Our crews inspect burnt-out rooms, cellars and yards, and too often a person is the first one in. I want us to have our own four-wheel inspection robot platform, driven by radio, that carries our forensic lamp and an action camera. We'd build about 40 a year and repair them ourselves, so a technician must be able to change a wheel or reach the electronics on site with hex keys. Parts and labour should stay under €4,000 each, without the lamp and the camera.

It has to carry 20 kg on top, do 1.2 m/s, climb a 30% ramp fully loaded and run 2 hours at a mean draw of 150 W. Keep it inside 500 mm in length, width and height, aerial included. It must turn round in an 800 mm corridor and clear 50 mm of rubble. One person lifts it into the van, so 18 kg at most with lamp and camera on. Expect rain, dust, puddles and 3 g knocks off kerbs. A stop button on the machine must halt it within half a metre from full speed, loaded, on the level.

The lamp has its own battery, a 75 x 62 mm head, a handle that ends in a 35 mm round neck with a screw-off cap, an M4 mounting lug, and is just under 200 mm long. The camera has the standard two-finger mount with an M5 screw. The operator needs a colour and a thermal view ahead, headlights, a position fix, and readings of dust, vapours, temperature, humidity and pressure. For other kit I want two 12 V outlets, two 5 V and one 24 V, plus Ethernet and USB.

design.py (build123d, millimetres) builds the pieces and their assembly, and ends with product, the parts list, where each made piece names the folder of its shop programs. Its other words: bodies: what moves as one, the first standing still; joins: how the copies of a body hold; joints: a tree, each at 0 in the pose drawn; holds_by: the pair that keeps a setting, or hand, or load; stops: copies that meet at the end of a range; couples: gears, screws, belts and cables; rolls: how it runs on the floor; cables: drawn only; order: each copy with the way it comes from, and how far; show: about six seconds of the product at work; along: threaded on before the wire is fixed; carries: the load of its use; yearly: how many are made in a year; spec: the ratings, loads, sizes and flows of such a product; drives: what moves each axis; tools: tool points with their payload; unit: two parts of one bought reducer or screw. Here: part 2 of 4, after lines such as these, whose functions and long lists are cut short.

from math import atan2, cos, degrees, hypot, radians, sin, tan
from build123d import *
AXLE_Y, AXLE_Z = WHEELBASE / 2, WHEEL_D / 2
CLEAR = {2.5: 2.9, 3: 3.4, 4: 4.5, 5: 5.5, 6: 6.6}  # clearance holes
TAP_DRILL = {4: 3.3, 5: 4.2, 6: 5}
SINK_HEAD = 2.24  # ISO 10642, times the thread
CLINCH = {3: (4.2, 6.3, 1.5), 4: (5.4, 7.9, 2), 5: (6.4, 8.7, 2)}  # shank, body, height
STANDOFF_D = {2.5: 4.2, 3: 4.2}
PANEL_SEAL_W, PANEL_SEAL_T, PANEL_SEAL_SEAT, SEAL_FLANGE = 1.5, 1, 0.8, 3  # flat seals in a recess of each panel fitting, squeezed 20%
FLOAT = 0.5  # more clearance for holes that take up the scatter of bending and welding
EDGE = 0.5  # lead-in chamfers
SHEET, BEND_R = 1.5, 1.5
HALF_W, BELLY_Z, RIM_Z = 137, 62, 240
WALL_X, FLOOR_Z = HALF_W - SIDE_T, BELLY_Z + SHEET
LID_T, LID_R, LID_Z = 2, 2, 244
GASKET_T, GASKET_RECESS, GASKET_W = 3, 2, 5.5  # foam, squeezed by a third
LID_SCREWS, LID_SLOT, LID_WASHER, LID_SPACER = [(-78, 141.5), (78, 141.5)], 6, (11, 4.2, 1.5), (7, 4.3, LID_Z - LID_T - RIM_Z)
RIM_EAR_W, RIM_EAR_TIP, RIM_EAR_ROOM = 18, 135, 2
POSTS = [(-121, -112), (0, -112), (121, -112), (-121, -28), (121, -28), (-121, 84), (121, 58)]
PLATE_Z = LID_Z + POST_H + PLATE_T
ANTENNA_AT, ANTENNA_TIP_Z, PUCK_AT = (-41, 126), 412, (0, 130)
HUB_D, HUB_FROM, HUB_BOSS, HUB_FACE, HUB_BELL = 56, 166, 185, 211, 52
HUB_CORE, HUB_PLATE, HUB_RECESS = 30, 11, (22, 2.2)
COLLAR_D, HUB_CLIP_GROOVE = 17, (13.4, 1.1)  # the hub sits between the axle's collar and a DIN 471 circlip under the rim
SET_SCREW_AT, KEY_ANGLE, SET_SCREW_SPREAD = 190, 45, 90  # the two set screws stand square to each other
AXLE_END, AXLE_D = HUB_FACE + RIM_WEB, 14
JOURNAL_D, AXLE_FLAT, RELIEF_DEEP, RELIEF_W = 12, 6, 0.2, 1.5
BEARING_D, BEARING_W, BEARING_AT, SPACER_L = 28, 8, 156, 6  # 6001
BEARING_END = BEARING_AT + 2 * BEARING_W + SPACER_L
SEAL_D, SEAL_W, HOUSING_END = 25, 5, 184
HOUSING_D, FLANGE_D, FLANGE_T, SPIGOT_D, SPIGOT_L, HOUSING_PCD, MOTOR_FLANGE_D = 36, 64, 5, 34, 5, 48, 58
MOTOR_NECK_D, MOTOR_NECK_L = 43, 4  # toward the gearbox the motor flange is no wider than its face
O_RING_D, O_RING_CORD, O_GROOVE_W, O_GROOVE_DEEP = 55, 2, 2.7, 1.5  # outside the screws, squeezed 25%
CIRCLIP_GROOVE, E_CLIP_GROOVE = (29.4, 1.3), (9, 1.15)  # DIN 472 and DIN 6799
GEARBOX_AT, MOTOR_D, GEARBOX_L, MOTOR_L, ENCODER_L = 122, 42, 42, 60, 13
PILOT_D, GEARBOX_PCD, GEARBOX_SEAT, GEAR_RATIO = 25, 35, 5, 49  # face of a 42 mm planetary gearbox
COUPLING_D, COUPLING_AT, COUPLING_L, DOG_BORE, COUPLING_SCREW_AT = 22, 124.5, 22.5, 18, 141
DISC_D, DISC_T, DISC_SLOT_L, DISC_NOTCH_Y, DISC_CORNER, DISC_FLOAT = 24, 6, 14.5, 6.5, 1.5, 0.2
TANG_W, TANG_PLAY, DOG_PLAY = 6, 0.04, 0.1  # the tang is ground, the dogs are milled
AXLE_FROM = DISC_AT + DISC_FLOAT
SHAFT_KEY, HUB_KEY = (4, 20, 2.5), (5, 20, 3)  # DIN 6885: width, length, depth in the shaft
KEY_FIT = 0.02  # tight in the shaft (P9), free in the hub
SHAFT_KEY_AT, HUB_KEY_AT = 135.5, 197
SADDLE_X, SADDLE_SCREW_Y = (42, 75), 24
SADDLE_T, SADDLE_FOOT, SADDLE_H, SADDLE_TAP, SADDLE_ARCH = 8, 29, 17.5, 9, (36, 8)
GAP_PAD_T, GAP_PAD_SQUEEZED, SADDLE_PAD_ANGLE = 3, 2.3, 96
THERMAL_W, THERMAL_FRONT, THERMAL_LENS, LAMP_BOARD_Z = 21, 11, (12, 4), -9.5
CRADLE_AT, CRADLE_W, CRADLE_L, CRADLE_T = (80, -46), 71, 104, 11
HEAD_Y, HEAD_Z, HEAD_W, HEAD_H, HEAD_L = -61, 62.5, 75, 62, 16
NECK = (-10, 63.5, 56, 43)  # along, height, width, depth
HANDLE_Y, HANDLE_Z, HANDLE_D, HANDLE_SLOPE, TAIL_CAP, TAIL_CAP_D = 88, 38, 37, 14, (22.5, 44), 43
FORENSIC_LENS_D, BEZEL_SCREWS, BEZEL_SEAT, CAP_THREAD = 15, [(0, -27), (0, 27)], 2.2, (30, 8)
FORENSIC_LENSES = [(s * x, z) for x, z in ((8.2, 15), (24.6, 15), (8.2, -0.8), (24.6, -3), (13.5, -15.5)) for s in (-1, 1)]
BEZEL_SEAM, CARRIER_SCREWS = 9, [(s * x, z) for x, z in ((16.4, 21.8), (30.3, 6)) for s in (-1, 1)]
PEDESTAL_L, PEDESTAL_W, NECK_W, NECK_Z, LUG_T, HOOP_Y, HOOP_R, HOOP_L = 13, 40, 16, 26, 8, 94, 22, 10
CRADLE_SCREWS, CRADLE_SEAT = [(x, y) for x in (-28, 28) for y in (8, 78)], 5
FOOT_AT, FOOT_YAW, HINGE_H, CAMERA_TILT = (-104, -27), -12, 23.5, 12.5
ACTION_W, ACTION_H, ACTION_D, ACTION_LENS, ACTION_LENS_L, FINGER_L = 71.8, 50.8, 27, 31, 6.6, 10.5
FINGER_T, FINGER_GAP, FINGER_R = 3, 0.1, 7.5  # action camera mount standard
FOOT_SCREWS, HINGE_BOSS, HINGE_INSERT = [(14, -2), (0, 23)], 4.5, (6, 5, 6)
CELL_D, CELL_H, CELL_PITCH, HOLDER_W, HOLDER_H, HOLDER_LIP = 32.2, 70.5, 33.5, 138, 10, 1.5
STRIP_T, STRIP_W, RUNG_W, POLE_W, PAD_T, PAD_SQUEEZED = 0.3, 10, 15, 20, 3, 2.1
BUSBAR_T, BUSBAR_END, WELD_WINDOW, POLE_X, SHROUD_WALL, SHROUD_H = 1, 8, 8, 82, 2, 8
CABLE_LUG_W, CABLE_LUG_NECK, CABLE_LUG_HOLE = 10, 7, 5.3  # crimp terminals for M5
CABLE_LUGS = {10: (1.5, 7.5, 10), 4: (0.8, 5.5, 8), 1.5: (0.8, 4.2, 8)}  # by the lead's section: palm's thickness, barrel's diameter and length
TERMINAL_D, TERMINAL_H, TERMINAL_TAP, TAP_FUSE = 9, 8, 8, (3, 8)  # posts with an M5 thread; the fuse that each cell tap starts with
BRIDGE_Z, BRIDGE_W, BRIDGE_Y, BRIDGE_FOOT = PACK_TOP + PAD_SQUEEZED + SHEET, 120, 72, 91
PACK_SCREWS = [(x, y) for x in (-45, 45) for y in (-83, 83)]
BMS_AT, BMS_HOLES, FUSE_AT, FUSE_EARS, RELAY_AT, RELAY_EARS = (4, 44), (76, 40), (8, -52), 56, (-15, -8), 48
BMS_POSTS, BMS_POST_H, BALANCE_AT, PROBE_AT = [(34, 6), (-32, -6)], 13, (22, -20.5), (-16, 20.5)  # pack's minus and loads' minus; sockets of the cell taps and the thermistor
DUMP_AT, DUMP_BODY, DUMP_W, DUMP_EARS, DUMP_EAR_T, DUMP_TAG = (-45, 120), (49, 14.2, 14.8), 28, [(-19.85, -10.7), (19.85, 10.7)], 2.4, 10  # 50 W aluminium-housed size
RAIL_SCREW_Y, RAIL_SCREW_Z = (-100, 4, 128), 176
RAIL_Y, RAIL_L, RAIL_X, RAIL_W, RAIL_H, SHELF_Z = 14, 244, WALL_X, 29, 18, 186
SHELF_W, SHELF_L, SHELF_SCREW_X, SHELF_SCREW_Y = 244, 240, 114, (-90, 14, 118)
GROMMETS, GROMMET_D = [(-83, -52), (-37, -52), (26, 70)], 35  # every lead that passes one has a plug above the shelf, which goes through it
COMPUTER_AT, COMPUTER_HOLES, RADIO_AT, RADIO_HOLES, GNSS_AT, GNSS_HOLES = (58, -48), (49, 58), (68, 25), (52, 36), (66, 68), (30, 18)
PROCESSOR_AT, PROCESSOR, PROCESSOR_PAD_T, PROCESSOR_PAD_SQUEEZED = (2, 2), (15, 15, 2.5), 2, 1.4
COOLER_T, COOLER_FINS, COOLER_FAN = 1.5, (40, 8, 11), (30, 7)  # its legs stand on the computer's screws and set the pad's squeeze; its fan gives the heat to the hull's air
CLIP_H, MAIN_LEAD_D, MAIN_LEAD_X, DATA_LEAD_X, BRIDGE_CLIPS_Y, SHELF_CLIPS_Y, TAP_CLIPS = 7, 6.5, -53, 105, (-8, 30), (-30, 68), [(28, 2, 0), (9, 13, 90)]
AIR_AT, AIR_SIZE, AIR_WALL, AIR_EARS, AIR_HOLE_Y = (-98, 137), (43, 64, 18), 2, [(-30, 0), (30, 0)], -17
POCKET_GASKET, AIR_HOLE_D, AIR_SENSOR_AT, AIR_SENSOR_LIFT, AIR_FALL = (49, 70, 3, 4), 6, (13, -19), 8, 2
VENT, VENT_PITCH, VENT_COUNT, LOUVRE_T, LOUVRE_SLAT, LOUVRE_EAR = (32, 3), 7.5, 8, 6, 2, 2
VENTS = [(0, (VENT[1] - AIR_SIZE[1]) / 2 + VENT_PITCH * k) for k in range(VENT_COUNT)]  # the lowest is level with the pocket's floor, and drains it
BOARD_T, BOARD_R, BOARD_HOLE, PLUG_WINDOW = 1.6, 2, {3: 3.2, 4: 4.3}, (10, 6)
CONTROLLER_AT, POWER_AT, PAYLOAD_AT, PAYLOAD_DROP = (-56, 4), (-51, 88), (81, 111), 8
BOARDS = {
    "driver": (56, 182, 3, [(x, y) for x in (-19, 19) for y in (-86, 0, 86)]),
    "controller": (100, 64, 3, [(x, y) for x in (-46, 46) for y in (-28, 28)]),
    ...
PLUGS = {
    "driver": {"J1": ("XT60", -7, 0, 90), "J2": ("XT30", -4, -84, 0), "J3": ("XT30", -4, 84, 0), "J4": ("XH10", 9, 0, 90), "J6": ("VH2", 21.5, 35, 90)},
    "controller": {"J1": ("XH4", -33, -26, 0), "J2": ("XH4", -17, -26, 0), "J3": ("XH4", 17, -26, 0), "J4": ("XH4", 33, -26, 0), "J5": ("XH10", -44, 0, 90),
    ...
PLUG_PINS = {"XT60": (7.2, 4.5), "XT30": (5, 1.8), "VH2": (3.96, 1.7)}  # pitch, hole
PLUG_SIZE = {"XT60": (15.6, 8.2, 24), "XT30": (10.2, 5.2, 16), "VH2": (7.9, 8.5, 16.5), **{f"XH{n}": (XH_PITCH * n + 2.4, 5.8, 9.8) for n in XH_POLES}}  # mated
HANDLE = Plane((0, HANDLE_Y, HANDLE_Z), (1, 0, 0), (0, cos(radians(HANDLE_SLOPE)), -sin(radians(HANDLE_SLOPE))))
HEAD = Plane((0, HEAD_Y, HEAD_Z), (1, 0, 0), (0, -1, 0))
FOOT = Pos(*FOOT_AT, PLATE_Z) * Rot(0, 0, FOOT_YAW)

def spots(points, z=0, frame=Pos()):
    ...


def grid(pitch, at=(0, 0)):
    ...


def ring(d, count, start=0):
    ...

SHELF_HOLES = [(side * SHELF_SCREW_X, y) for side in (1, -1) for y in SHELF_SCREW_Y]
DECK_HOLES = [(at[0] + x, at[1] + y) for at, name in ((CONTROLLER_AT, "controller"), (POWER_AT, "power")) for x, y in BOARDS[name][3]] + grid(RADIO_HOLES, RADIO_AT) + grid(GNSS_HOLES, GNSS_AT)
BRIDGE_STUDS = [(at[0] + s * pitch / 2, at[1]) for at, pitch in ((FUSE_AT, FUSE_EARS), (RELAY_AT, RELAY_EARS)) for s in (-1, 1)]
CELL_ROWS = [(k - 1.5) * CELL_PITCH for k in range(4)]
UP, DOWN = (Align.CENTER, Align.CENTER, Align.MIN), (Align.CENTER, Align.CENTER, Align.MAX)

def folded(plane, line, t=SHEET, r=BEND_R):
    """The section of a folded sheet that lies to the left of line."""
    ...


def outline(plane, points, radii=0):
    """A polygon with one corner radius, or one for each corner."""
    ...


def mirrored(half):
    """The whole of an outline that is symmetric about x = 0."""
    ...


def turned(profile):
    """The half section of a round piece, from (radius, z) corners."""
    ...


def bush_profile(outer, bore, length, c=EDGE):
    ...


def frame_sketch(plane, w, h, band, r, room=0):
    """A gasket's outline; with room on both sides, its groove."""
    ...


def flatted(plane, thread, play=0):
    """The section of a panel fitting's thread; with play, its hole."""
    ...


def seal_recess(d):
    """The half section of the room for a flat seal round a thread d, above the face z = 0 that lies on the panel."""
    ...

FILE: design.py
def make_camera_lens():
    with BuildPart() as lens:
        revolve(turned([(0, 0), (4.5, 0), (4.5, 4.5), (3.2, 4.5), (2.5, 3.6), (0, 4.2)]), Axis.Z)
    return lens.part


def make_thermal_camera():
    with BuildPart() as camera:
        Box(THERMAL_W, THERMAL_W, THERMAL_FRONT - LAMP_BOARD_Z, align=DOWN)
        Cylinder(THERMAL_LENS[0] / 2, THERMAL_LENS[1], align=UP)
        with Locations((0, 0, LAMP_BOARD_Z - THERMAL_FRONT)):
            Box(8, 4, 6, align=DOWN)  # USB lead's plug
    return camera.part


# ---------------------------------------------------------------- Forensic lamp and its cradle


def lamp_section(plane, w, h, r=0.23, shoulder=0.3, cheek=None):
    """Round shoulders above, a narrower chin below; the cheek is the edge between side and chin."""
    return outline(plane, mirrored([(0.28 * w, -h / 2), (w / 2, -0.13 * h), (w / 2, h / 2)]), [k * h for k in (r, cheek or r, shoulder, shoulder, cheek or r, r)])


def make_lamp_bezel():
    with BuildPart() as bezel:
        extrude(lamp_section(Plane.XY, HEAD_W, HEAD_H), HEAD_L, dir=(0, 0, -1))
        fillet(bezel.faces().sort_by(Axis.Z)[-1].edges(), 2.5)
        extrude(lamp_section(Plane.XY, HEAD_W - 9.5, HEAD_H - 13.5, 0.13, 0.13), HEAD_L, dir=(0, 0, -1), mode=Mode.SUBTRACT)
        extrude(lamp_section(Plane.XY.offset(-3), HEAD_W - 8, HEAD_H - 12, 0.13, 0.13), HEAD_L, dir=(0, 0, -1), mode=Mode.SUBTRACT)
        with BuildSketch(Plane.XY.offset(-BEZEL_SEAM)):  # seam round the bezel
            Rectangle(2 * HEAD_W, 2 * HEAD_H)
            add(lamp_section(Plane.XY, HEAD_W - 1.2, HEAD_H - 1.2), mode=Mode.SUBTRACT)
        extrude(amount=-0.8, mode=Mode.SUBTRACT)
        with Locations(*BEZEL_SCREWS):
            CounterBoreHole(1.1, 2.1, BEZEL_SEAT, HEAD_L)
    return bezel.part


def make_lens_carrier():
    with BuildPart() as carrier:
        extrude(lamp_section(Plane.XY.offset(-3), HEAD_W - 8, HEAD_H - 12, 0.13, 0.13), HEAD_L - 3, dir=(0, 0, -1))
        with Locations(*spots(FORENSIC_LENSES, -3)):
            Cylinder(FORENSIC_LENS_D / 2, 8, align=DOWN, mode=Mode.SUBTRACT)
        with Locations(*spots(CARRIER_SCREWS, -3)):  # heads of its four screws
            Cylinder(1.1, 0.8, align=UP)
    return carrier.part


def make_forensic_lens():
    with BuildPart() as lens:
        Cylinder(FORENSIC_LENS_D / 2, 9, align=UP)
        fillet(lens.edges().sort_by(Axis.Z)[-1], 1)
    return lens.part


def make_lamp_body():
    sections = [lamp_section(HEAD.offset(-HEAD_L), HEAD_W - 2, HEAD_H - 2), lamp_section(Plane((0, *NECK[:2]), (1, 0, 0), (0, -1, 0)), *NECK[2:], 0.27, 0.33, 0.12),
                lamp_section(Plane(HANDLE.origin, (1, 0, 0), -HANDLE.z_dir), HANDLE_D + 2, HANDLE_D, 0.38, 0.42, 0.2)]
    with BuildPart() as body:
        extrude(outline(Plane.XZ, mirrored([(NECK_W / 2, NECK_Z - 6), (NECK_W / 2, NECK_Z), (NECK_W / 2 + 4, NECK_Z + 15), (NECK_W / 2, HEAD_Z)]), [3, *[0] * 6, 3]), LUG_T, dir=(0, -1, 0))  # mounting lug
        with Locations(Plane.XZ.location * Pos(0, NECK_Z)):
            Cylinder(CLEAR[4] / 2, LUG_T, align=UP, mode=Mode.SUBTRACT)
        loft(sections, ruled=True)
        with Locations(HANDLE.location):
            Cylinder(HANDLE_D / 2 - 1, TAIL_CAP[0], align=UP)
        with Locations(HANDLE.location * Pos(0, 0, TAIL_CAP[0])):
            Cylinder(CAP_THREAD[0] / 2, CAP_THREAD[1] + 1, align=DOWN, mode=Mode.SUBTRACT)
        with Locations(*spots(BEZEL_SCREWS, -HEAD_L, HEAD.location)):
            Cylinder(1, 8, align=DOWN, mode=Mode.SUBTRACT)  # M2
    return body.part


def make_tail_cap():
    with BuildPart() as cap:
        Cylinder(TAIL_CAP_D / 2, TAIL_CAP[1] - TAIL_CAP[0], align=UP)
        fillet(cap.edges().sort_by(Axis.Z)[-1], 5)
        Cylinder(CAP_THREAD[0] / 2, CAP_THREAD[1], align=DOWN)
        with Locations((0, 0, TAIL_CAP[1] - TAIL_CAP[0])):
            Cylinder(7, 1.5, align=UP)  # colour button
    return cap.part


def make_lamp_cradle():
    hoop_z = HANDLE_Z - (HOOP_Y + HOOP_L / 2 - HANDLE_Y) * tan(radians(HANDLE_SLOPE))
    heel = (HANDLE.location * Pos(0, HANDLE_D / 2)).position
    belly = [(NECK[0], NECK[1] - NECK[3] / 2 - 0.3), (heel.Y, heel.Z - 0.3), (heel.Y, HEAD_Z), (NECK[0], HEAD_Z)]
    with BuildPart() as cradle:
        with BuildSketch():
            RectangleRounded(CRADLE_W, CRADLE_L, 3, align=(Align.CENTER, Align.MIN))
            with Locations((0, (PEDESTAL_L + HOOP_Y) / 2)):
                RectangleRounded(CRADLE_W / 2, CRADLE_L / 2, 6, mode=Mode.SUBTRACT)
        extrude(amount=CRADLE_T)
        chamfer(cradle.faces().sort_by(Axis.Z)[-1].outer_wire().edges(), 1)
        extrude(outline(Plane.XZ, mirrored([(PEDESTAL_W / 2, CRADLE_T - 1), (PEDESTAL_W / 2, CRADLE_T + 1), (NECK_W / 2, NECK_Z), (NECK_W / 2 + 1, NECK_Z + 14)])), PEDESTAL_L, dir=(0, 1, 0))
        extrude(outline(Plane.YZ, belly), PEDESTAL_W, both=True, mode=Mode.SUBTRACT)
        with BuildSketch(Plane.XZ.offset(-HOOP_Y)):
            with Locations((0, hoop_z)):
                Circle(HOOP_R)
            Trapezoid(2 * HOOP_R + 2 * hoop_z * tan(radians(6)), hoop_z, 84, align=(Align.CENTER, Align.MIN))
        extrude(amount=-HOOP_L)
        with Locations(HANDLE.location):
            Cylinder(HANDLE_D / 2 - 0.7, TAIL_CAP[1], align=UP, mode=Mode.SUBTRACT)
        with Locations(*spots(CRADLE_SCREWS, CRADLE_T)):
            CounterBoreHole(CLEAR[4] / 2, 5, CRADLE_T - CRADLE_SEAT, CRADLE_T)
        with Locations(Plane((0, 0, NECK_Z), (1, 0, 0), (0, 1, 0)).location):
            Cylinder(5 / 2, 9.5, align=UP, mode=Mode.SUBTRACT)  # M4 insert
    return cradle.part


# ---------------------------------------------------------------- Action camera

FINGER_PITCH = FINGER_T + FINGER_GAP
PRONG_X = 2 * FINGER_PITCH + FINGER_T / 2
FOOT_T = 3
HINGE_NUT = Plane((-PRONG_X - HINGE_BOSS, 0, HINGE_H), (0, 1, 0), (-1, 0, 0)).location


def make_camera_foot():
    with BuildPart() as foot:
        extrude(outline(Plane.XY, mirrored([(18.5, -8), (18.5, 3), (15, 7), (15, 44)]), 3), FOOT_T, dir=(0, 0, 1))
        for x in (-12, 12):
            extrude(outline(Plane.YZ.offset(x), [(7, 0), (42, 0), (42, 8), (12, 8), (7, FOOT_T)]), 2.5, both=True)
        with Locations((0, 37, 0)):
            Box(24, 10, 8, align=UP)
        with BuildSketch(Plane.YZ):
            with Locations((0, HINGE_H)):
                Circle(FINGER_R)
            Polygon((-FINGER_R + 2, 0), (FINGER_R + 4, 0), (FINGER_R + 4, 8), (FINGER_R - 1, 12), (FINGER_R, HINGE_H), (-FINGER_R, HINGE_H), align=None)
        extrude(amount=PRONG_X, both=True)
        with Locations((-FINGER_PITCH, 0, HINGE_H - FINGER_R - 1), (FINGER_PITCH, 0, HINGE_H - FINGER_R - 1)):
            Box(FINGER_T + 2 * FINGER_GAP, 3 * FINGER_R, 3 * FINGER_R, align=UP, mode=Mode.SUBTRACT)
        with Locations((-FINGER_PITCH, -FINGER_R, FOOT_T + 3), (FINGER_PITCH, -FINGER_R, FOOT_T + 3)):  # the prongs run on down the front as ribs
            Box(FINGER_T + 2 * FINGER_GAP, FINGER_R, HINGE_H, align=UP, mode=Mode.SUBTRACT)
        with Locations(Plane((-PRONG_X, 0, HINGE_H), (0, 1, 0), (-1, 0, 0)).location):
            Cone(FINGER_R - 0.5, FINGER_R - 1.2, HINGE_BOSS, align=UP)
            Cylinder(5.3 / 2, 6 * PRONG_X, mode=Mode.SUBTRACT)
        with Locations(HINGE_NUT):
            Cylinder(HINGE_INSERT[0] / 2, HINGE_INSERT[2], align=DOWN, mode=Mode.SUBTRACT)  # M5 insert
        with Locations(FOOT.inverse() * Pos(*POSTS[3], PLATE_Z)):  # clears a screw of the plate
            Cylinder(4 * SINK_HEAD / 2 + 1, FOOT_T, align=UP, mode=Mode.SUBTRACT)
        with Locations(*spots(FOOT_SCREWS, FOOT_T)):
            Hole(CLEAR[4] / 2, FOOT_T)
    return foot.part


ACTION_FACE = Plane((0, -ACTION_D / 2, FINGER_L + ACTION_H / 2), (1, 0, 0), (0, -1, 0))
ACTION_LENS_AT, ACTION_SCREEN_AT, ACTION_SCREEN = ((ACTION_W - ACTION_LENS) / 2, (ACTION_H - ACTION_LENS) / 2), (-17, 5), (26, 29)


def make_action_camera():
    """The origin lies on the hinge."""
    with BuildPart() as camera:
        with BuildSketch(ACTION_FACE):
            RectangleRounded(ACTION_W, ACTION_H, 7.5)
        extrude(amount=-ACTION_D)
        fillet(camera.edges().filter_by(Plane.XZ), 2)
        with BuildSketch(ACTION_FACE.offset(-3)):
            with Locations(ACTION_LENS_AT):
                RectangleRounded(ACTION_LENS + 1, ACTION_LENS + 1, 7)
        extrude(amount=2 + ACTION_LENS_L)
        with BuildSketch(ACTION_FACE):
            with Locations(ACTION_SCREEN_AT):
                RectangleRounded(*ACTION_SCREEN, 2)
            with Locations((-32, 8)):  # status light
                SlotOverall(5, 1.2, rotation=90)
            with Locations((-11, -21)), GridLocations(2.2, 0, 3, 1):  # microphone
                Circle(0.7)
        extrude(amount=-0.6, mode=Mode.SUBTRACT)
        with BuildSketch(Plane.YZ.offset(ACTION_W / 2)):  # mode button
            with Locations((0, FINGER_L + 22)):
                RectangleRounded(11, 13, 3)
        extrude(amount=0.5)
        with BuildSketch(Plane.XY.offset(FINGER_L + ACTION_H)):  # shutter button
            with Locations((-18, 0)):
                RectangleRounded(14, 12, 3)
        extrude(amount=0.5)
        with BuildSketch(Plane.YZ.offset(-FINGER_PITCH), Plane.YZ.offset(FINGER_PITCH)):
            Circle(FINGER_R)
            Rectangle(2 * FINGER_R, FINGER_L, align=(Align.CENTER, Align.MIN))
            Circle(5.2 / 2, mode=Mode.SUBTRACT)
        extrude(amount=FINGER_T / 2, both=True)
    return camera.part


def make_lens_cover():
    with BuildPart() as cover:
        with BuildSketch():
            RectangleRounded(ACTION_LENS - 2, ACTION_LENS - 2, 6)
        extrude(amount=1, taper=30)
        with Locations((0, 0, 1)):
            Cone(6, 9, 0.6, align=DOWN, mode=Mode.SUBTRACT)
    return cover.part


def make_action_screen():
    with BuildPart() as screen:
        with BuildSketch():
            RectangleRounded(*ACTION_SCREEN, 2)
        extrude(amount=-0.6)
    return screen.part


def make_thumbscrew():
    with BuildPart() as screw:
        revolve(turned([(0, -21), (2, -21), (2.5, -20.5), (2.5, 0), (5.5, 0), (5.5, 3), (4.5, 4), (4.5, 22), (0, 22)]), Axis.Z)
        with BuildSketch(Plane.XY.offset(22)) as knob:
            Circle(10)
            with PolarLocations(13, 4, 45):
                Circle(6, mode=Mode.SUBTRACT)
            fillet(knob.vertices(), 1.5)
        extrude(amount=13)
        with Locations((0, 0, 35)):
            Cylinder(4, 1, align=DOWN, mode=Mode.SUBTRACT)
    return screw.part


# ---------------------------------------------------------------- Fittings on the lid


def make_antenna():
    tip = ANTENNA_TIP_Z - LID_Z - 3
    with BuildPart() as whip:
        revolve(turned([(3.175, 0), (5, 0), (5, 20), (3, 32), (1.8, 36), (1.8, tip - 13), (2.8, tip - 12), (2.8, tip - 2), (1.5, tip), (0, tip), (0, 6), (3.175, 6)]), Axis.Z)
    return whip.part


def make_antenna_socket():  # SMA bulkhead
    with BuildPart() as socket:
        extrude(flatted(Plane.XY, 6.35), 11)
        with BuildSketch():
            RegularPolygon(3.175 + SEAL_FLANGE, 6, major_radius=False)
        extrude(amount=-2)
        Cylinder(2, 7, align=DOWN)
        revolve(seal_recess(6.35).rotate(Axis.X, 180), Axis.Z, mode=Mode.SUBTRACT)
    return socket.part


def make_satellite_antenna():
    with BuildPart() as puck:
        Cylinder(18, 10, align=UP)
        fillet(puck.edges().sort_by(Axis.Z)[-1], 4)
        Cylinder(6, 10, align=DOWN)
        revolve(seal_recess(12), Axis.Z, mode=Mode.SUBTRACT)
    return puck.part


def make_payload_socket():  # M12 panel socket with board pins; z = 0 is the lid's underside
    with BuildPart() as socket:
        Cylinder(7.5, PAYLOAD_DROP, align=DOWN)
        Cylinder(6 + SEAL_FLANGE, 3, align=DOWN)
        extrude(flatted(Plane.XY, 12), LID_T + 9)
        revolve(seal_recess(12).rotate(Axis.X, 180), Axis.Z, mode=Mode.SUBTRACT)
    return socket.part


def make_socket_cap():
    with BuildPart() as cap:
        revolve(turned([(6, 0), (7, 0), (7, 2), (8.2, 3), (8.2, 8), (7.5, 9), (0, 9), (0, 6.6), (6, 6.6)]), Axis.Z)
    return cap.part


# ---------------------------------------------------------------- Wheel drive

AXLE_L, AXLE_STEP, E_CLIP_AT, HUB_STEP = AXLE_END - AXLE_FROM, BEARING_END - AXLE_FROM, BEARING_AT - AXLE_FROM, HUB_BOSS - AXLE_FROM
HUB_CLIP_AT = HUB_FACE - HUB_RECESS[1] - AXLE_FROM
STUB_R, SEAT_R, TRACK_R, HUB_SEAT_R = (JOURNAL_D - 0.02) / 2, (JOURNAL_D + 0.005) / 2, (COLLAR_D - 0.02) / 2, (AXLE_D - 0.02) / 2  # k5 in the bearings, else f6
AXLE_GROOVES = [(E_CLIP_GROOVE[0], E_CLIP_AT - E_CLIP_GROOVE[1], E_CLIP_AT), (JOURNAL_D - 2 * RELIEF_DEEP, AXLE_STEP - RELIEF_W, AXLE_STEP),
                (AXLE_D - 2 * RELIEF_DEEP, HUB_STEP, HUB_STEP + RELIEF_W), (HUB_CLIP_GROOVE[0], HUB_CLIP_AT, HUB_CLIP_AT + HUB_CLIP_GROOVE[1])]  # diameter, from, to
AXLE_PROFILE = [(0, 0), (STUB_R - EDGE, 0), (STUB_R, EDGE), (STUB_R, E_CLIP_AT), (SEAT_R, E_CLIP_AT), (SEAT_R, AXLE_STEP), (TRACK_R, AXLE_STEP), (TRACK_R, HUB_STEP - EDGE),
                (TRACK_R - EDGE, HUB_STEP), (HUB_SEAT_R, HUB_STEP), (HUB_SEAT_R, AXLE_L - EDGE), (HUB_SEAT_R - EDGE, AXLE_L), (0, AXLE_L)]
TANG_HALF, DOG_HALF = (TANG_W - TANG_PLAY) / 2, (TANG_W - DOG_PLAY) / 2


def keyway(d, z, key):
    """The floor of a keyway that opens to +x."""
    with BuildSketch(Plane((d / 2 - key[2], 0, z), (0, 0, 1), (1, 0, 0))) as sketch:
        SlotOverall(key[1], key[0] - KEY_FIT)
    return sketch.sketch


def make_axle():
    with BuildPart() as axle:
        revolve(turned(AXLE_PROFILE), Axis.Z)
        for d, start, end in AXLE_GROOVES:
            revolve(turned([(d / 2, start), (COLLAR_D, start), (COLLAR_D, end), (d / 2, end)]), Axis.Z, mode=Mode.SUBTRACT)
        for side in (1, -1):  # the tang lies along x
            flank = [(TANG_HALF - EDGE, 0), (JOURNAL_D, 0), (JOURNAL_D, DISC_T), (TANG_HALF, DISC_T), (TANG_HALF, EDGE)]
            extrude(outline(Plane.YZ, [(side * y, z) for y, z in flank]), JOURNAL_D, both=True, mode=Mode.SUBTRACT)
        extrude(keyway(AXLE_D, HUB_KEY_AT - AXLE_FROM, HUB_KEY), HUB_KEY[0], mode=Mode.SUBTRACT)
        with Locations(Rot(0, 0, -SET_SCREW_SPREAD) * Pos(AXLE_D / 2 + 1, 0, SET_SCREW_AT - AXLE_FROM)):
            Box(2, AXLE_D, AXLE_FLAT, align=(Align.MAX, Align.CENTER, Align.CENTER), mode=Mode.SUBTRACT)
    return axle.part


COUPLING_KEYWAY, COUPLING_SLOT, DOG_END = JOURNAL_D / 2 + 1.8, SHAFT_KEY[0] + 0.01, COUPLING_L + DISC_T  # H7 bore, JS9 keyway
COUPLING_PROFILE = [(JOURNAL_D / 2 + EDGE, 0), (COUPLING_D / 2 - EDGE, 0), (COUPLING_D / 2, EDGE), (COUPLING_D / 2, DOG_END - EDGE), (COUPLING_D / 2 - EDGE, DOG_END),
                    (DOG_BORE / 2 + EDGE, DOG_END), (DOG_BORE / 2, DOG_END - EDGE), (DOG_BORE / 2, COUPLING_L), (JOURNAL_D / 2, COUPLING_L), (JOURNAL_D / 2, EDGE)]
COUPLING_SCREW = Plane((COUPLING_D / 2, 0, COUPLING_SCREW_AT - COUPLING_AT), (0, 0, 1), (1, 0, 0)).location


def make_coupling():
    """The keyway lies along x, the dogs along y."""
    with BuildPart() as coupling:
        revolve(turned(COUPLING_PROFILE), Axis.Z)
        with Locations((0, 0, COUPLING_L)), GridLocations(2 * DOG_HALF + COUPLING_D, 0, 2, 1):
            Box(COUPLING_D, COUPLING_D, DISC_T, align=UP, mode=Mode.SUBTRACT)
        with Locations((COUPLING_KEYWAY / 2, 0, 0)):
            Box(COUPLING_KEYWAY, COUPLING_SLOT, COUPLING_L, align=UP, mode=Mode.SUBTRACT)
        with Locations(COUPLING_SCREW):
            Cylinder(4 / 2, COUPLING_D / 2, align=DOWN, mode=Mode.SUBTRACT)  # M4
    return coupling.part


DISC_PROFILE = [(0, 0), *bush_profile(DISC_D, 0, DISC_T)[1:5], (0, DISC_T)]


def make_coupling_disc():
    with BuildPart() as disc:
        revolve(turned(DISC_PROFILE), Axis.Z)
        with BuildSketch():
            RectangleRounded(DISC_SLOT_L, TANG_W, DISC_CORNER)
            with GridLocations(0, 2 * DISC_NOTCH_Y + DISC_D, 1, 2):
                RectangleRounded(TANG_W, DISC_D, DISC_CORNER)
        extrude(amount=DISC_T, mode=Mode.SUBTRACT)
    return disc.part


INNER_SPACER, OUTER_SPACER = (15.8, JOURNAL_D + 0.1, SPACER_L), (BEARING_D - 0.15, 24.5, SPACER_L)


def make_inner_spacer():
    with BuildPart() as spacer:
        revolve(turned(bush_profile(*INNER_SPACER, 0.3)), Axis.Z)
    return spacer.part


def make_outer_spacer():
    with BuildPart() as spacer:
        revolve(turned(bush_profile(*OUTER_SPACER, 0.3)), Axis.Z)
    return spacer.part


HOUSING_L, HOUSING_SEAT, CIRCLIP_AT = HOUSING_END - HALF_W, BEARING_END - HALF_W, BEARING_AT - HALF_W
O_GROOVE_D = O_RING_D + O_RING_CORD

HOUSING_PROFILE = [(BEARING_D / 2 + EDGE, -SPIGOT_L), (SPIGOT_D / 2 - 0.025 - EDGE, -SPIGOT_L), (SPIGOT_D / 2 - 0.025, EDGE - SPIGOT_L), (SPIGOT_D / 2 - 0.025, 0), (FLANGE_D / 2, 0),
                   (FLANGE_D / 2, FLANGE_T - EDGE), (FLANGE_D / 2 - EDGE, FLANGE_T), (HOUSING_D / 2 + 2, FLANGE_T), (HOUSING_D / 2, FLANGE_T + 2), (HOUSING_D / 2, HOUSING_L - EDGE),
                   (HOUSING_D / 2 - EDGE, HOUSING_L), (SEAL_D / 2 + EDGE, HOUSING_L), (SEAL_D / 2, HOUSING_L - EDGE), (SEAL_D / 2, HOUSING_SEAT), (BEARING_D / 2, HOUSING_SEAT),
                   (BEARING_D / 2, CIRCLIP_AT), (CIRCLIP_GROOVE[0] / 2, CIRCLIP_AT), (CIRCLIP_GROOVE[0] / 2, CIRCLIP_AT - CIRCLIP_GROOVE[1]),
                   (BEARING_D / 2, CIRCLIP_AT - CIRCLIP_GROOVE[1]), (BEARING_D / 2, EDGE - SPIGOT_L)]


def make_bearing_housing():
    """z = 0 is the face that lies on the hull."""
    with BuildPart() as housing:
        revolve(turned(HOUSING_PROFILE), Axis.Z)
        with BuildSketch():
            Circle((O_GROOVE_D + O_GROOVE_W) / 2)
            Circle((O_GROOVE_D - O_GROOVE_W) / 2, mode=Mode.SUBTRACT)
        extrude(amount=O_GROOVE_DEEP, mode=Mode.SUBTRACT)
        with Locations(*spots(ring(HOUSING_PCD, 4, 45), FLANGE_T)):
            Hole(CLEAR[4] / 2, FLANGE_T)
    return housing.part


MOTOR_FLANGE_L, RECESS_Z, GEARBOX_SINK = WALL_X - GEARBOX_AT, HALF_W - SPIGOT_L - GEARBOX_AT - 0.5, 7.5
MOTOR_FLANGE_PROFILE = [(PILOT_D / 2 + EDGE, 0), (MOTOR_NECK_D / 2 - EDGE, 0), (MOTOR_NECK_D / 2, EDGE), (MOTOR_NECK_D / 2, MOTOR_NECK_L),
                        (MOTOR_FLANGE_D / 2 - EDGE, MOTOR_NECK_L), (MOTOR_FLANGE_D / 2, MOTOR_NECK_L + EDGE), (MOTOR_FLANGE_D / 2, MOTOR_FLANGE_L - EDGE),
                        (MOTOR_FLANGE_D / 2 - EDGE, MOTOR_FLANGE_L), (SPIGOT_D / 2 + EDGE, MOTOR_FLANGE_L), (SPIGOT_D / 2, MOTOR_FLANGE_L - EDGE), (SPIGOT_D / 2, RECESS_Z), (PILOT_D / 2, RECESS_Z), (PILOT_D / 2, EDGE)]


def make_motor_flange():
    with BuildPart() as flange:
        revolve(turned(MOTOR_FLANGE_PROFILE), Axis.Z)
        with Locations(*spots(ring(GEARBOX_PCD, 4), MOTOR_FLANGE_L)):
            CounterBoreHole(CLEAR[4] / 2, GEARBOX_SINK / 2, MOTOR_FLANGE_L - GEARBOX_SEAT, MOTOR_FLANGE_L)
        with Locations(*spots(ring(HOUSING_PCD, 4, 45), MOTOR_FLANGE_L)):
            Hole(4 / 2, MOTOR_FLANGE_L)  # M4
    return flange.part


SADDLE_DROP, SADDLE_R = AXLE_Z - FLOOR_Z, MOTOR_D / 2 + GAP_PAD_SQUEEZED
SADDLE_FEET = [Plane((x, -SADDLE_DROP, 0), (1, 0, 0), (0, -1, 0)).location for x in (-SADDLE_SCREW_Y, SADDLE_SCREW_Y)]


def make_saddle_blank():
    """The origin lies on the motor's axis."""
    with BuildPart() as blank:
        with BuildSketch():
            add(outline(Plane.XY, mirrored([(SADDLE_FOOT, -SADDLE_DROP), (SADDLE_FOOT, SADDLE_H - SADDLE_DROP)]), [0, 4, 4, 0]))
            Circle(SADDLE_R, mode=Mode.SUBTRACT)
            with Locations((0, -SADDLE_DROP)):
                SlotOverall(*SADDLE_ARCH, mode=Mode.SUBTRACT)
        extrude(amount=SADDLE_T / 2, both=True)
    return blank.part


def make_motor_saddle():
    with BuildPart() as saddle:
        add(make_saddle_blank())
        with Locations(*SADDLE_FEET):
            Cylinder(4 / 2, SADDLE_TAP, align=DOWN, mode=Mode.SUBTRACT)  # M4
            Cylinder(TAP_DRILL[4] / 2, SADDLE_TAP + 2, align=DOWN, mode=Mode.SUBTRACT)
    return saddle.part


def make_saddle_pad():
    with BuildPart() as pad:
        with BuildSketch(Plane.XZ.rotated((0, 0, -90 - SADDLE_PAD_ANGLE / 2))):
            with Locations((SADDLE_R - GAP_PAD_T / 2, 0)):
                Rectangle(GAP_PAD_T, SADDLE_T)
        revolve(axis=Axis.Z, revolution_arc=SADDLE_PAD_ANGLE)
    return pad.part


# The bought gearmotor; z = 0 is the gearbox's face. Its teeth are left out
MOTOR_END = -GEARBOX_L - MOTOR_L
MOTOR_OUTLETS, TERMINAL_Y = {"plus": -8, "minus": -4, "encoder": 6}, 17  # on the encoder cap's flat


def make_gearbox_case():
    with BuildPart() as case:
        revolve(turned([(7.55, 2), (PILOT_D / 2 - 0.02, 2), (PILOT_D / 2 - 0.02, 0), (MOTOR_D / 2, 0), (MOTOR_D / 2, -GEARBOX_L), (6, -GEARBOX_L), (6, 3 - GEARBOX_L),
                        (17, 3 - GEARBOX_L), (17, -10), (7.55, -10)]), Axis.Z)
        with Locations(*ring(GEARBOX_PCD, 4)):
            Cylinder(4 / 2, 9, align=DOWN, mode=Mode.SUBTRACT)
    return case.part


def make_gearbox_output():
    shoulder, end = COUPLING_AT - GEARBOX_AT, COUPLING_AT + COUPLING_L - GEARBOX_AT - 0.5
    with BuildPart() as output:
        revolve(turned([(0, end), (STUB_R - 0.3, end), (STUB_R, end - 0.3), (STUB_R, shoulder), (7.5, shoulder), (7.5, -10.1), (16, -10.1), (16, -15), (0, -15)]), Axis.Z)
        with Locations(*spots(ring(20, 3), -15)):
            Cylinder(6.8, 12, align=DOWN)  # planets
        extrude(keyway(JOURNAL_D, SHAFT_KEY_AT - GEARBOX_AT, SHAFT_KEY), SHAFT_KEY[0], mode=Mode.SUBTRACT)
    return output.part


def make_motor_can():
    with BuildPart() as can:
        revolve(turned([(2.53, -GEARBOX_L), (MOTOR_D / 2, -GEARBOX_L), (MOTOR_D / 2, MOTOR_END), (2.53, MOTOR_END), (2.53, MOTOR_END + 4), (19, MOTOR_END + 4), (19, MOTOR_END + 17),
                        (14.6, MOTOR_END + 17), (14.6, -GEARBOX_L - 8), (19, -GEARBOX_L - 8), (19, -GEARBOX_L - 3), (2.53, -GEARBOX_L - 3)]), Axis.Z)
    return can.part


def make_motor_rotor():
    with BuildPart() as rotor:
        revolve(turned([(0, -15.5), (3, -15.5), (3, 4 - GEARBOX_L), (2.5, 4 - GEARBOX_L), (2.5, -GEARBOX_L - 3.1), (4, -GEARBOX_L - 3.1), (11, -GEARBOX_L - 5), (14, -GEARBOX_L - 9),
                        (14, MOTOR_END + 18), (11, MOTOR_END + 14), (6, MOTOR_END + 13), (6, MOTOR_END + 4.1), (2.5, MOTOR_END + 4.1), (2.5, MOTOR_END - 4),
                        (9, MOTOR_END - 4), (9, MOTOR_END - 8), (0, MOTOR_END - 8)]), Axis.Z)
    return rotor.part


def make_encoder():
    with BuildPart() as encoder:
        with Locations((0, 0, MOTOR_END)):
            Cylinder(MOTOR_D / 2 - 0.5, ENCODER_L, align=DOWN)
            with Locations((0, TERMINAL_Y, -2)):
                Box(MOTOR_D, 6, ENCODER_L, align=(Align.CENTER, Align.MIN, Align.MAX), mode=Mode.SUBTRACT)
            Cylinder(TERMINAL_Y - 3, ENCODER_L - 3.5, align=DOWN, mode=Mode.SUBTRACT)
    return encoder.part


def make_key(key):
    with BuildPart() as bar:
        with BuildSketch(Plane((0, 0, 0), (0, 0, 1), (1, 0, 0))):
            SlotOverall(key[1], key[0])
        extrude(amount=key[0])
    return bar.part


def make_shaft_seal():
    with BuildPart() as seal:
        revolve(turned([(SEAL_D / 2, 0), (SEAL_D / 2, SEAL_W), (9.3, SEAL_W), (COLLAR_D / 2 - 0.2, 2), (9, 0.8), (10, 1.2), (10, 3.7), (11.3, 3.7), (11.3, 0)]), Axis.Z)
    return seal.part


def make_circlip():
    with BuildPart() as clip:
        with BuildSketch():
            Circle(CIRCLIP_GROOVE[0] / 2)
            with Locations((0.6, 0)):
                Circle(12.4, mode=Mode.SUBTRACT)
            with Locations((12.3, -4.6), (12.3, 4.6)):
                Circle(2)
                Circle(0.9, mode=Mode.SUBTRACT)
            Circle(CIRCLIP_GROOVE[0] / 2, mode=Mode.INTERSECT)
            Rectangle(BEARING_D, 6, align=(Align.MIN, Align.CENTER), mode=Mode.SUBTRACT)
        extrude(amount=1.2)
    return clip.part


def make_hub_clip():
    with BuildPart() as clip:
        with BuildSketch():
            with Locations((-0.5, 0)):
                Circle(8.3)
            with Locations((8.2, -2.3), (8.2, 2.3)):
                Circle(1.8)
                Circle(0.85, mode=Mode.SUBTRACT)
            Circle(HUB_CLIP_GROOVE[0] / 2, mode=Mode.SUBTRACT)
            Rectangle(AXLE_D, 1.6, align=(Align.MIN, Align.CENTER), mode=Mode.SUBTRACT)
        extrude(amount=1)
    return clip.part


def make_e_clip():
    with BuildPart() as clip:
        with BuildSketch():
            Circle(18.5 / 2)
            Circle(E_CLIP_GROOVE[0] / 2, mode=Mode.SUBTRACT)
            Rectangle(18.5, 7.6, align=(Align.MIN, Align.CENTER), mode=Mode.SUBTRACT)
        extrude(amount=1.1)
    return clip.part


# ---------------------------------------------------------------- Battery

TAB_X, BUSBAR_FROM = HOLDER_W / 2 + 4, CELL_ROWS[0] - BUSBAR_END


def make_cell():
    """Sleeved, with an insulating ring that keeps the strip off the can's rim."""
    with BuildPart() as cell:
        Cylinder(CELL_D / 2, CELL_H)
        chamfer(cell.edges().filter_by(GeomType.CIRCLE), EDGE)
        with BuildSketch(Plane.XY.offset(CELL_H / 2)):  # the ring round the plus pole
            Circle(10)
            Circle(8, mode=Mode.SUBTRACT)
        extrude(amount=-1, mode=Mode.SUBTRACT)
    return cell.part


def make_cell_holder():
    with BuildPart() as holder:
        with BuildSketch():
            RectangleRounded(HOLDER_W, HOLDER_W, 6)
        extrude(amount=HOLDER_H)
        with Locations((0, 0, HOLDER_LIP)), GridLocations(CELL_PITCH, CELL_PITCH, 4, 4):
            Cylinder(CELL_D / 2 + 0.2, HOLDER_H, align=UP, mode=Mode.SUBTRACT)
        with BuildSketch():  # channels for the strips
            with GridLocations(0, CELL_PITCH, 1, 4):
                Rectangle(HOLDER_W, STRIP_W + 1)
            with GridLocations(0, 3 * CELL_PITCH, 1, 2):
                Rectangle(HOLDER_W, POLE_W + 1)
            with GridLocations(CELL_PITCH, 0, 4, 1):
                Rectangle(RUNG_W + 1, 3 * CELL_PITCH)
        extrude(amount=HOLDER_LIP, mode=Mode.SUBTRACT)
    return holder.part


def make_pole_holder():
    """The upper cell holder, with a walled ledge that carries and shields each pole's terminal, and a chute that leads its lug out toward the nearer end."""
    seat, reach = HOLDER_LIP - STRIP_T, POLE_X + BUSBAR_END + 0.5 - HOLDER_W / 2
    poles, outward = [(HOLDER_W / 2, y) for y in (CELL_ROWS[0], CELL_ROWS[-1])], (Align.MIN, Align.CENTER, Align.MIN)
    chute, bed = CABLE_LUG_NECK + CABLE_LUGS[10][2] + 1, seat - BUSBAR_T + 0.3
    chutes = [(POLE_X, y + end * chute / 2) for end, (_, y) in zip((-1, 1), poles)]
    with BuildPart() as holder:
        add(make_cell_holder())
        with Locations(*spots(poles, -SHROUD_H)):
            Box(reach + SHROUD_WALL, POLE_W + 1 + 2 * SHROUD_WALL, SHROUD_H + seat + 6, align=outward)
        with Locations(*spots(chutes, -SHROUD_H)):
            Box(CABLE_LUG_W + 1 + 2 * SHROUD_WALL, chute, SHROUD_H + bed + SHROUD_WALL, align=UP)
            Box(CABLE_LUG_W + 1, chute, SHROUD_H + bed, align=UP, mode=Mode.SUBTRACT)
        with Locations(*spots(poles, -SHROUD_H)):
            Box(reach, POLE_W + 1, SHROUD_H + seat, align=outward, mode=Mode.SUBTRACT)
        with Locations(*[(POLE_X, y, seat) for _, y in poles]):
            Cylinder(CLINCH[5][1] / 2 + 1, 4.5, align=UP, mode=Mode.SUBTRACT)
    return holder.part


def make_link_strip():
    """Joins two rows of four cells; its tab takes a balance lead."""
    with BuildPart() as strip:
        with BuildSketch():
            RectangleRounded(3 * CELL_PITCH + RUNG_W, CELL_PITCH + STRIP_W, 1)
            with GridLocations(CELL_PITCH, 0, 3, 1):
                RectangleRounded(CELL_PITCH - RUNG_W, CELL_PITCH - STRIP_W, 1, mode=Mode.SUBTRACT)
            with Locations((CELL_ROWS[-1], CELL_PITCH / 2)):
                Rectangle(TAB_X - CELL_ROWS[-1], STRIP_W / 2, align=(Align.MIN, Align.CENTER))
        extrude(amount=STRIP_T / 2, both=True)
    return strip.part


def make_pole_strip():
    """Carries each cell's current only from its welds to the busbar that is soldered on it."""
    with BuildPart() as strip:
        with BuildSketch():
            RectangleRounded(-2 * BUSBAR_FROM, POLE_W, 1)
        extrude(amount=STRIP_T / 2, both=True)
    return strip.part


def make_busbar():
    with BuildPart() as bar:
        with BuildSketch():
            with Locations((BUSBAR_FROM, 0)):
                RectangleRounded(POLE_X + BUSBAR_END - BUSBAR_FROM, POLE_W, 1, align=(Align.MIN, Align.CENTER))
            with GridLocations(CELL_PITCH, 0, 4, 1):  # for the spot welder's electrodes
                Circle(WELD_WINDOW / 2, mode=Mode.SUBTRACT)
            with Locations((POLE_X, 0)):
                Circle(CLINCH[5][0] / 2, mode=Mode.SUBTRACT)
        extrude(amount=BUSBAR_T)
    return bar.part


def lug_mouth(section, upright=False):
    """Where the lead leaves a crimp terminal, along z; an upright one is bent through 90 degrees."""
    palm, barrel, length = CABLE_LUGS[section]
    if upright:
        return Pos(CABLE_LUG_NECK + barrel / 2, 0, palm + CABLE_LUG_NECK / 2 + length)
    return Plane((CABLE_LUG_NECK + length, 0, barrel / 2), (0, 1, 0), (1, 0, 0)).location


def make_cable_lug(section, upright=False):
    """The barrel lies toward +x."""
    palm, barrel, length = CABLE_LUGS[section]
    reach = CABLE_LUG_NECK + (barrel + palm) / 2
    with BuildPart() as lug:
        with BuildSketch():
            Circle(CABLE_LUG_W / 2)
            Rectangle(reach, barrel - 0.5, align=(Align.MIN, Align.CENTER))
            Circle(CABLE_LUG_HOLE / 2, mode=Mode.SUBTRACT)
        extrude(amount=palm)
        if upright:
            with Locations((reach, 0, 0)):
                Box(palm, barrel - 0.5, palm + CABLE_LUG_NECK / 2, align=(Align.MAX, Align.CENTER, Align.MIN))
        with Locations(lug_mouth(section, upright)):
            Cylinder(barrel / 2, length, align=DOWN)
    return lug.part


def make_terminal_post(height=TERMINAL_H):
    with BuildPart() as post:
        Cylinder(TERMINAL_D / 2, height, align=UP)
        with Locations((0, 0, height)):
            Hole(5 / 2, TERMINAL_TAP)  # M5
    return post.part


def make_tap_fuse():
    with BuildPart() as fuse:
        Cylinder(TAP_FUSE[0] / 2, TAP_FUSE[1], align=UP)
    return fuse.part


def make_thermistor():
    """The origin lies on the axis of the cell that it is bonded to."""
    with BuildPart() as probe:
        with Locations((0, CELL_D / 2 + 1, 0)):
            Box(6, 4, 12)
        Cylinder(CELL_D / 2 + 0.02, CELL_H, mode=Mode.SUBTRACT)
    return probe.part


def make_battery_pad():
    with BuildPart() as pad:
        with BuildSketch():
            RectangleRounded(BRIDGE_W, HOLDER_W - 4, 4)
        extrude(amount=PAD_T)
    return pad.part


def make_battery_tray():
    x, lip = HOLDER_W / 2 + 0.5 + SHEET, 14
    with BuildPart() as tray:
        with BuildSketch():
            RectangleRounded(2 * (x - SHEET - BEND_R), 2 * BRIDGE_FOOT, 3)
            with Locations(*PACK_SCREWS):
                Circle(CLEAR[4] / 2, mode=Mode.SUBTRACT)
            with GridLocations(2 * CELL_PITCH - 8, 2 * CELL_PITCH, 2, 2):
                RectangleRounded(40, 48, 6, mode=Mode.SUBTRACT)
        extrude(amount=SHEET)
        for y, length in ((-BRIDGE_Y + 8, 34), (BRIDGE_Y - 42, 34)):
            for side in (1, -1):
                line = [(side * (x - 5), 0), (side * x, 0), (side * x, lip)][::side]
                extrude(folded(Plane.XZ.offset(-y), line), length, dir=(0, 1, 0))
    return tray.part


def make_battery_bridge():
    foot = FLOOR_Z + SHEET - BRIDGE_Z + SHEET
    with BuildPart() as bridge:
        extrude(folded(Plane.YZ, [(BRIDGE_FOOT, foot), (BRIDGE_Y, foot), (BRIDGE_Y, 0), (-BRIDGE_Y, 0), (-BRIDGE_Y, foot), (-BRIDGE_FOOT, foot)]), BRIDGE_W / 2, both=True)
        with BuildSketch(Plane.XZ):
            with Locations((0, foot / 2)):
                RectangleRounded(BRIDGE_W - 36, -foot - 28, 8)
        extrude(amount=BRIDGE_Y, both=True, mode=Mode.SUBTRACT)
        for d, places in ((CLEAR[4] + FLOAT, spots(PACK_SCREWS, foot)), (4, spots(BRIDGE_STUDS)), (STANDOFF_D[3], spots(grid(BMS_HOLES, BMS_AT)))):
            with Locations(*places):
                Cylinder(d / 2, 3 * SHEET, mode=Mode.SUBTRACT)
    return bridge.part


def bought_board(holes, margin, screw, blocks):
    """A bought circuit board with its larger parts as (x, y, length, width, height)."""
    with BuildPart() as board:
        with BuildSketch():
            RectangleRounded(holes[0] + 2 * margin, holes[1] + 2 * margin, 2)
            with Locations(*grid(holes)):
                Circle(screw / 2 + 0.15, mode=Mode.SUBTRACT)
        extrude(amount=BOARD_T)
        for x, y, length, width, height in blocks:
            with Locations((x, y, BOARD_T)):
                Box(length, width, height, align=UP)
    return board.part


def make_protection_board():
    post = make_terminal_post(BMS_POST_H)
    with BuildPart() as board:
        add(bought_board(BMS_HOLES, 4, 3, [(0, 0, 44, 34, 5), (*BALANCE_AT, 16, 5, 7), (*PROBE_AT, 7, 5, 7)]))
        with Locations(*spots(BMS_POSTS, BOARD_T)):
            add(post)
    return board.part


def eared_block(length, width, height, ears, posts):
    """A bought housing with two fixing ears and two terminal posts."""
    post = make_terminal_post()
    with BuildPart() as block:
        with BuildSketch():
            SlotOverall(ears + 12, 14)
            with GridLocations(ears, 0, 2, 1):
                Circle(CLEAR[4] / 2, mode=Mode.SUBTRACT)
        extrude(amount=3)
        with BuildSketch():
            RectangleRounded(length, width, 3)
        extrude(amount=height)
        with Locations(*spots(posts, height)):
            add(post)
    return block.part


FUSE_BODY, FUSE_POSTS = (43, 20, 12), [(15, 0), (-15, 0)]  # a MIDI fuse has its holes 30 apart
RELAY_BODY, RELAY_POSTS = (32, 32, 19), [(0, 9), (0, -9)]


def make_main_fuse():
    return eared_block(*FUSE_BODY, FUSE_EARS, FUSE_POSTS)


def make_relay():
    return eared_block(*RELAY_BODY, RELAY_EARS, RELAY_POSTS)


def make_dump_resistor():
    """It lies along x, with an ear on each side and a solder tag at each end."""
    length, width, height = DUMP_BODY
    with BuildPart() as resistor:
        Box(length, width, height, align=UP)
        fillet(resistor.edges().filter_by(Axis.X).group_by(Axis.Z)[-1], 4)
        with BuildSketch():
            for x, y in DUMP_EARS:
                with Locations((x, DUMP_W / 4 * y / abs(y))):
                    Rectangle(length - 2 * abs(x), DUMP_W / 2)
            with Locations(*DUMP_EARS):
                Circle(CLEAR[3] / 2, mode=Mode.SUBTRACT)
        extrude(amount=DUMP_EAR_T)
        with Locations((0, 0, height / 2)):
            Cylinder(1.5, length + 2 * DUMP_TAG, rotation=(0, 90, 0))
    return resistor.part


# ---------------------------------------------------------------- Shelf and boards


def make_shelf_rail():
    """The origin lies on the upper outer edge; the shelf lies toward -x."""
    with BuildPart() as rail:
        extrude(folded(Plane.XZ, [(0, -RAIL_H), (0, 0), (-RAIL_W, 0)]), RAIL_L / 2, both=True)
        with Locations(*[Plane((0, s * (y - RAIL_Y), RAIL_SCREW_Z - SHELF_Z), z_dir=(1, 0, 0)).location for y in RAIL_SCREW_Y[:2] for s in (1, -1)]):
            Cylinder(CLINCH[5][0] / 2, 3 * SHEET, mode=Mode.SUBTRACT)
        with Locations(*[(SHELF_SCREW_X - RAIL_X, y - RAIL_Y) for y in SHELF_SCREW_Y]):
            Cylinder(CLINCH[4][0] / 2, 3 * SHEET, mode=Mode.SUBTRACT)
    return rail.part


def make_shelf():
    with BuildPart() as shelf:
        with BuildSketch():
            with Locations((0, RAIL_Y)):
                RectangleRounded(SHELF_W, SHELF_L, 6)
            with Locations(*SHELF_HOLES):
                SlotOverall(CLEAR[4] + 3 * FLOAT, CLEAR[4], mode=Mode.SUBTRACT)
            for d, points in ((STANDOFF_D[3], DECK_HOLES), (STANDOFF_D[2.5], grid(COMPUTER_HOLES, COMPUTER_AT)), (GROMMET_D, GROMMETS)):
                with Locations(*points):
                    Circle(d / 2, mode=Mode.SUBTRACT)
            for at, size in ((FUSE_AT, (43, 26)), (CONTROLLER_AT, (74, 44)), (POWER_AT, (84, 56)), (COMPUTER_AT, (34, 44)), (RADIO_AT, (38, 34)),
                             ((-48, -88), (100, 20)), ((72, 106), (48, 34)), ((16, 6), (26, 56))):  # fuse hatch and air ways
                with Locations(at):
                    RectangleRounded(*size, 5, mode=Mode.SUBTRACT)
        extrude(amount=SHEET)
    return shelf.part


def make_grommet(hole, bore, wall, lip):
    r, b = hole / 2, bore / 2
    with BuildPart() as grommet:
        revolve(turned([(b, -lip), (r + lip, -lip), (r + lip, 0), (r, 0), (r, wall), (r + lip, wall), (r + lip, wall + lip), (b, wall + lip)]), Axis.Z)
    return grommet.part


def make_cable_clip():
    """A self-adhesive saddle with its tie; the cable runs along y."""
    with BuildPart() as clip:
        Box(12, 12, 2, align=UP)
        with BuildSketch(Plane.XZ):
            Rectangle(6, CLIP_H, align=(Align.CENTER, Align.MIN))
            with Locations((0, CLIP_H)):
                Circle(MAIN_LEAD_D / 2 + 1.2)
                Circle(MAIN_LEAD_D / 2 + 0.1, mode=Mode.SUBTRACT)
        extrude(amount=2, both=True)
    return clip.part


# The payload board passes an ear of the hull's rim as the lid comes down
PAYLOAD_NOTCH = [(LID_SCREWS[1][0] - PAYLOAD_AT[0] + side * (RIM_EAR_W / 2 + RIM_EAR_ROOM), y)
                 for side, y in ((-1, -BOARDS["payload"][1] / 2), (1, -BOARDS["payload"][1] / 2), (1, PAYLOAD_AT[1] - RIM_EAR_TIP + RIM_EAR_ROOM), (-1, PAYLOAD_AT[1] - RIM_EAR_TIP + RIM_EAR_ROOM))]


def bare_board(name):
    length, width, screw, holes = BOARDS[name]
    with BuildPart() as board:
        with BuildSketch():
            RectangleRounded(length, width, BOARD_R)
            with Locations(*holes):
                Circle(BOARD_HOLE[screw] / 2, mode=Mode.SUBTRACT)
            for kind, x, y, turn in PLUGS[name].values():
                if kind in PLUG_PINS:
                    with Locations(Pos(x, y) * Rot(0, 0, turn)), GridLocations(PLUG_PINS[kind][0], 0, 2, 1):
                        Circle(PLUG_PINS[kind][1] / 2, mode=Mode.SUBTRACT)
            if name == "lamp":
                RectangleRounded(*PLUG_WINDOW, 1, mode=Mode.SUBTRACT)  # for the thermal camera's plug
            if name == "payload":
                Polygon(*PAYLOAD_NOTCH, align=None, mode=Mode.SUBTRACT)
        extrude(amount=BOARD_T)
    return board.part


def make_motor_driver():
    return bare_board("driver")


def make_controller():
    return bare_board("controller")


def make_power_board():
    return bare_board("power")


def make_payload_board():
    return bare_board("payload")


def make_lamp_board():
    return bare_board("lamp")


def make_plug(kind):
    """A board socket with its keyed plug pushed home."""
    length, width, height = PLUG_SIZE[kind]
    with BuildPart() as plug:
        Box(length, width, 0.7 * height, align=UP)
        Box(length - 1, width - 1, height, align=UP)
        with Locations((0, width / 2, 0.3 * height)):
            Box(length / 4, 1, 0.4 * height, align=(Align.CENTER, Align.MAX, Align.MIN), mode=Mode.SUBTRACT)
    return plug.part


def make_thermal_pad(length, width, height):
    with BuildPart() as pad:
        Box(length, width, height, align=UP)
    return pad.part


COMPUTER_PORT_Y = -COMPUTER_HOLES[1] / 2 - 25


def make_computer():  # 85 x 56 single-board format
    with BuildPart() as computer:
        with BuildSketch():
            with Locations((0, -10)):
                RectangleRounded(56, 85, 3)
            with Locations(*grid(COMPUTER_HOLES)):
                Circle(2.7 / 2, mode=Mode.SUBTRACT)
        extrude(amount=BOARD_T)
        for x, width, length, height in ((-19, 14, 17, 16), (-1, 14, 17, 16), (18, 16, 21, 13.5)):  # four USB sockets and Ethernet
            with Locations((x, COMPUTER_PORT_Y, BOARD_T)):
                Box(width, length, height, align=(Align.CENTER, Align.MIN, Align.MIN))
        with Locations((-24.5, 0, BOARD_T)):
            Box(5, 51, 8.5, align=UP)  # 40-pin header
        with Locations((*PROCESSOR_AT, BOARD_T)):
            Box(*PROCESSOR, align=UP)
    return computer.part


COOLER_Z = BOARD_T + PROCESSOR[2] + PROCESSOR_PAD_SQUEEZED


def make_processor_cooler():
    """The origin is the computer's."""
    length, height, count = COOLER_FINS
    fins_z = COOLER_Z + COOLER_T
    with BuildPart() as cooler:
        with BuildSketch(Plane.XY.offset(COOLER_Z)):
            with Locations(PROCESSOR_AT):
                RectangleRounded(length + 2, COMPUTER_HOLES[1] + 2, 3)
            with GridLocations(0, COMPUTER_HOLES[1], 1, 2):
                SlotOverall(COMPUTER_HOLES[0] + 5.5, 5.5)
        extrude(amount=COOLER_T)
        with Locations(*spots(grid(COMPUTER_HOLES), COOLER_Z)):
            Cylinder(5 / 2, COOLER_Z - BOARD_T, align=DOWN)
            Cylinder(CLEAR[2.5] / 2, 3 * COOLER_Z, mode=Mode.SUBTRACT)
        with Locations((*PROCESSOR_AT, fins_z)), GridLocations((COOLER_FAN[0] - 1) / (count - 1), 0, count, 1):
            Box(1, length, height, align=UP)
        with BuildSketch(Plane.XY.offset(fins_z + height)):  # the fan blows down through the fins; its blades are left out
            with Locations(PROCESSOR_AT):
                RectangleRounded(COOLER_FAN[0], COOLER_FAN[0], 2.5)
                Circle(COOLER_FAN[0] / 2 - 1, mode=Mode.SUBTRACT)
                Circle(COOLER_FAN[0] / 4)
        extrude(amount=COOLER_FAN[1])
    return cooler.part


def make_heat_sink(width, length, height, fins):
    with BuildPart() as sink:
        Box(width, length, 2, align=UP)
        with GridLocations((width - 1) / (fins - 1), 0, fins, 1):
            Box(1, length, height, align=UP)
    return sink.part


def make_radio():
    return bought_board(RADIO_HOLES, 4, 3, [(-2, 0, 40, 34, 5), (24, 0, 8, 12, 9)])


def make_satellite_receiver():
    return bought_board(GNSS_HOLES, 3.5, 3, [(0, 0, 17, 16, 3), (0, 10, 6, 4, 6), (0, -10, 10, 4, 6)])


# ---------------------------------------------------------------- Tail


def make_air_pocket():
    w, h, deep = AIR_SIZE
    with BuildPart() as pocket:
        with BuildSketch():
            RectangleRounded(w + 2 * AIR_WALL, h + 2 * AIR_WALL, 3)
        extrude(amount=deep)
        with BuildSketch():
            RectangleRounded(POCKET_GASKET[0] + 3.5, POCKET_GASKET[1] + 3.5, 5.5)
        extrude(amount=GASKET_RECESS + 3)
        with BuildSketch():
            SlotOverall(2 * AIR_EARS[1][0] + 8, 8)
        extrude(amount=10)
        with BuildSketch():
            RectangleRounded(w, h, 1)
        extrude(amount=deep - AIR_WALL, mode=Mode.SUBTRACT)
        floor = [(-h / 2 - 1, GASKET_RECESS), (-h / 2, GASKET_RECESS), (AIR_FALL - h / 2, deep - AIR_WALL), (-h / 2 - 1, deep - AIR_WALL)]  # falls toward the lowest vent
        extrude(outline(Plane.YZ, floor), w / 2, both=True)
        with Locations(*[(side * AIR_SENSOR_AT[0], AIR_SENSOR_AT[1], deep - AIR_WALL) for side in (1, -1)]):  # hold the small sensors out at the vents, off the warm wall
            Cylinder(4, AIR_SENSOR_LIFT, align=DOWN)
        extrude(frame_sketch(Plane.XY, *POCKET_GASKET, 0.3), GASKET_RECESS, mode=Mode.SUBTRACT)
        with Locations(*AIR_EARS):
            Cylinder(4 / 2, 8, align=UP, mode=Mode.SUBTRACT)  # M3 inserts
        with Locations((0, AIR_HOLE_Y, deep)):
            Hole(AIR_HOLE_D / 2, AIR_WALL)  # grommet
    return pocket.part


def make_pocket_gasket():
    with BuildPart() as gasket:
        extrude(frame_sketch(Plane.XY, *POCKET_GASKET), GASKET_T)
    return gasket.part


def make_air_louvre():
    """Slats that fall outward at 45 degrees shed rain and spray from the vents."""
    gap, sill = VENT_PITCH - LOUVRE_SLAT, VENTS[0][1] - VENT[1] / 2
    with BuildPart() as louvre:
        with BuildSketch():
            SlotOverall(2 * AIR_EARS[1][0] + 8, 8)
            with Locations(*AIR_EARS):
                Circle(CLEAR[3] / 2, mode=Mode.SUBTRACT)
        extrude(amount=LOUVRE_EAR)
        with BuildSketch():
            with Locations((0, sill)):
                RectangleRounded(VENT[0] + 6, VENT_COUNT * VENT_PITCH + 1, 2, align=(Align.CENTER, Align.MIN))
        extrude(amount=LOUVRE_T)
        with BuildSketch(Plane.YZ):
            with Locations(*[(sill + VENT_PITCH * k, 0) for k in range(VENT_COUNT)]):
                Polygon((0, 0), (gap, 0), (gap - LOUVRE_T, LOUVRE_T), (-LOUVRE_T, LOUVRE_T), align=None)
        extrude(amount=VENT[0] / 2, both=True, mode=Mode.SUBTRACT)
    return louvre.part
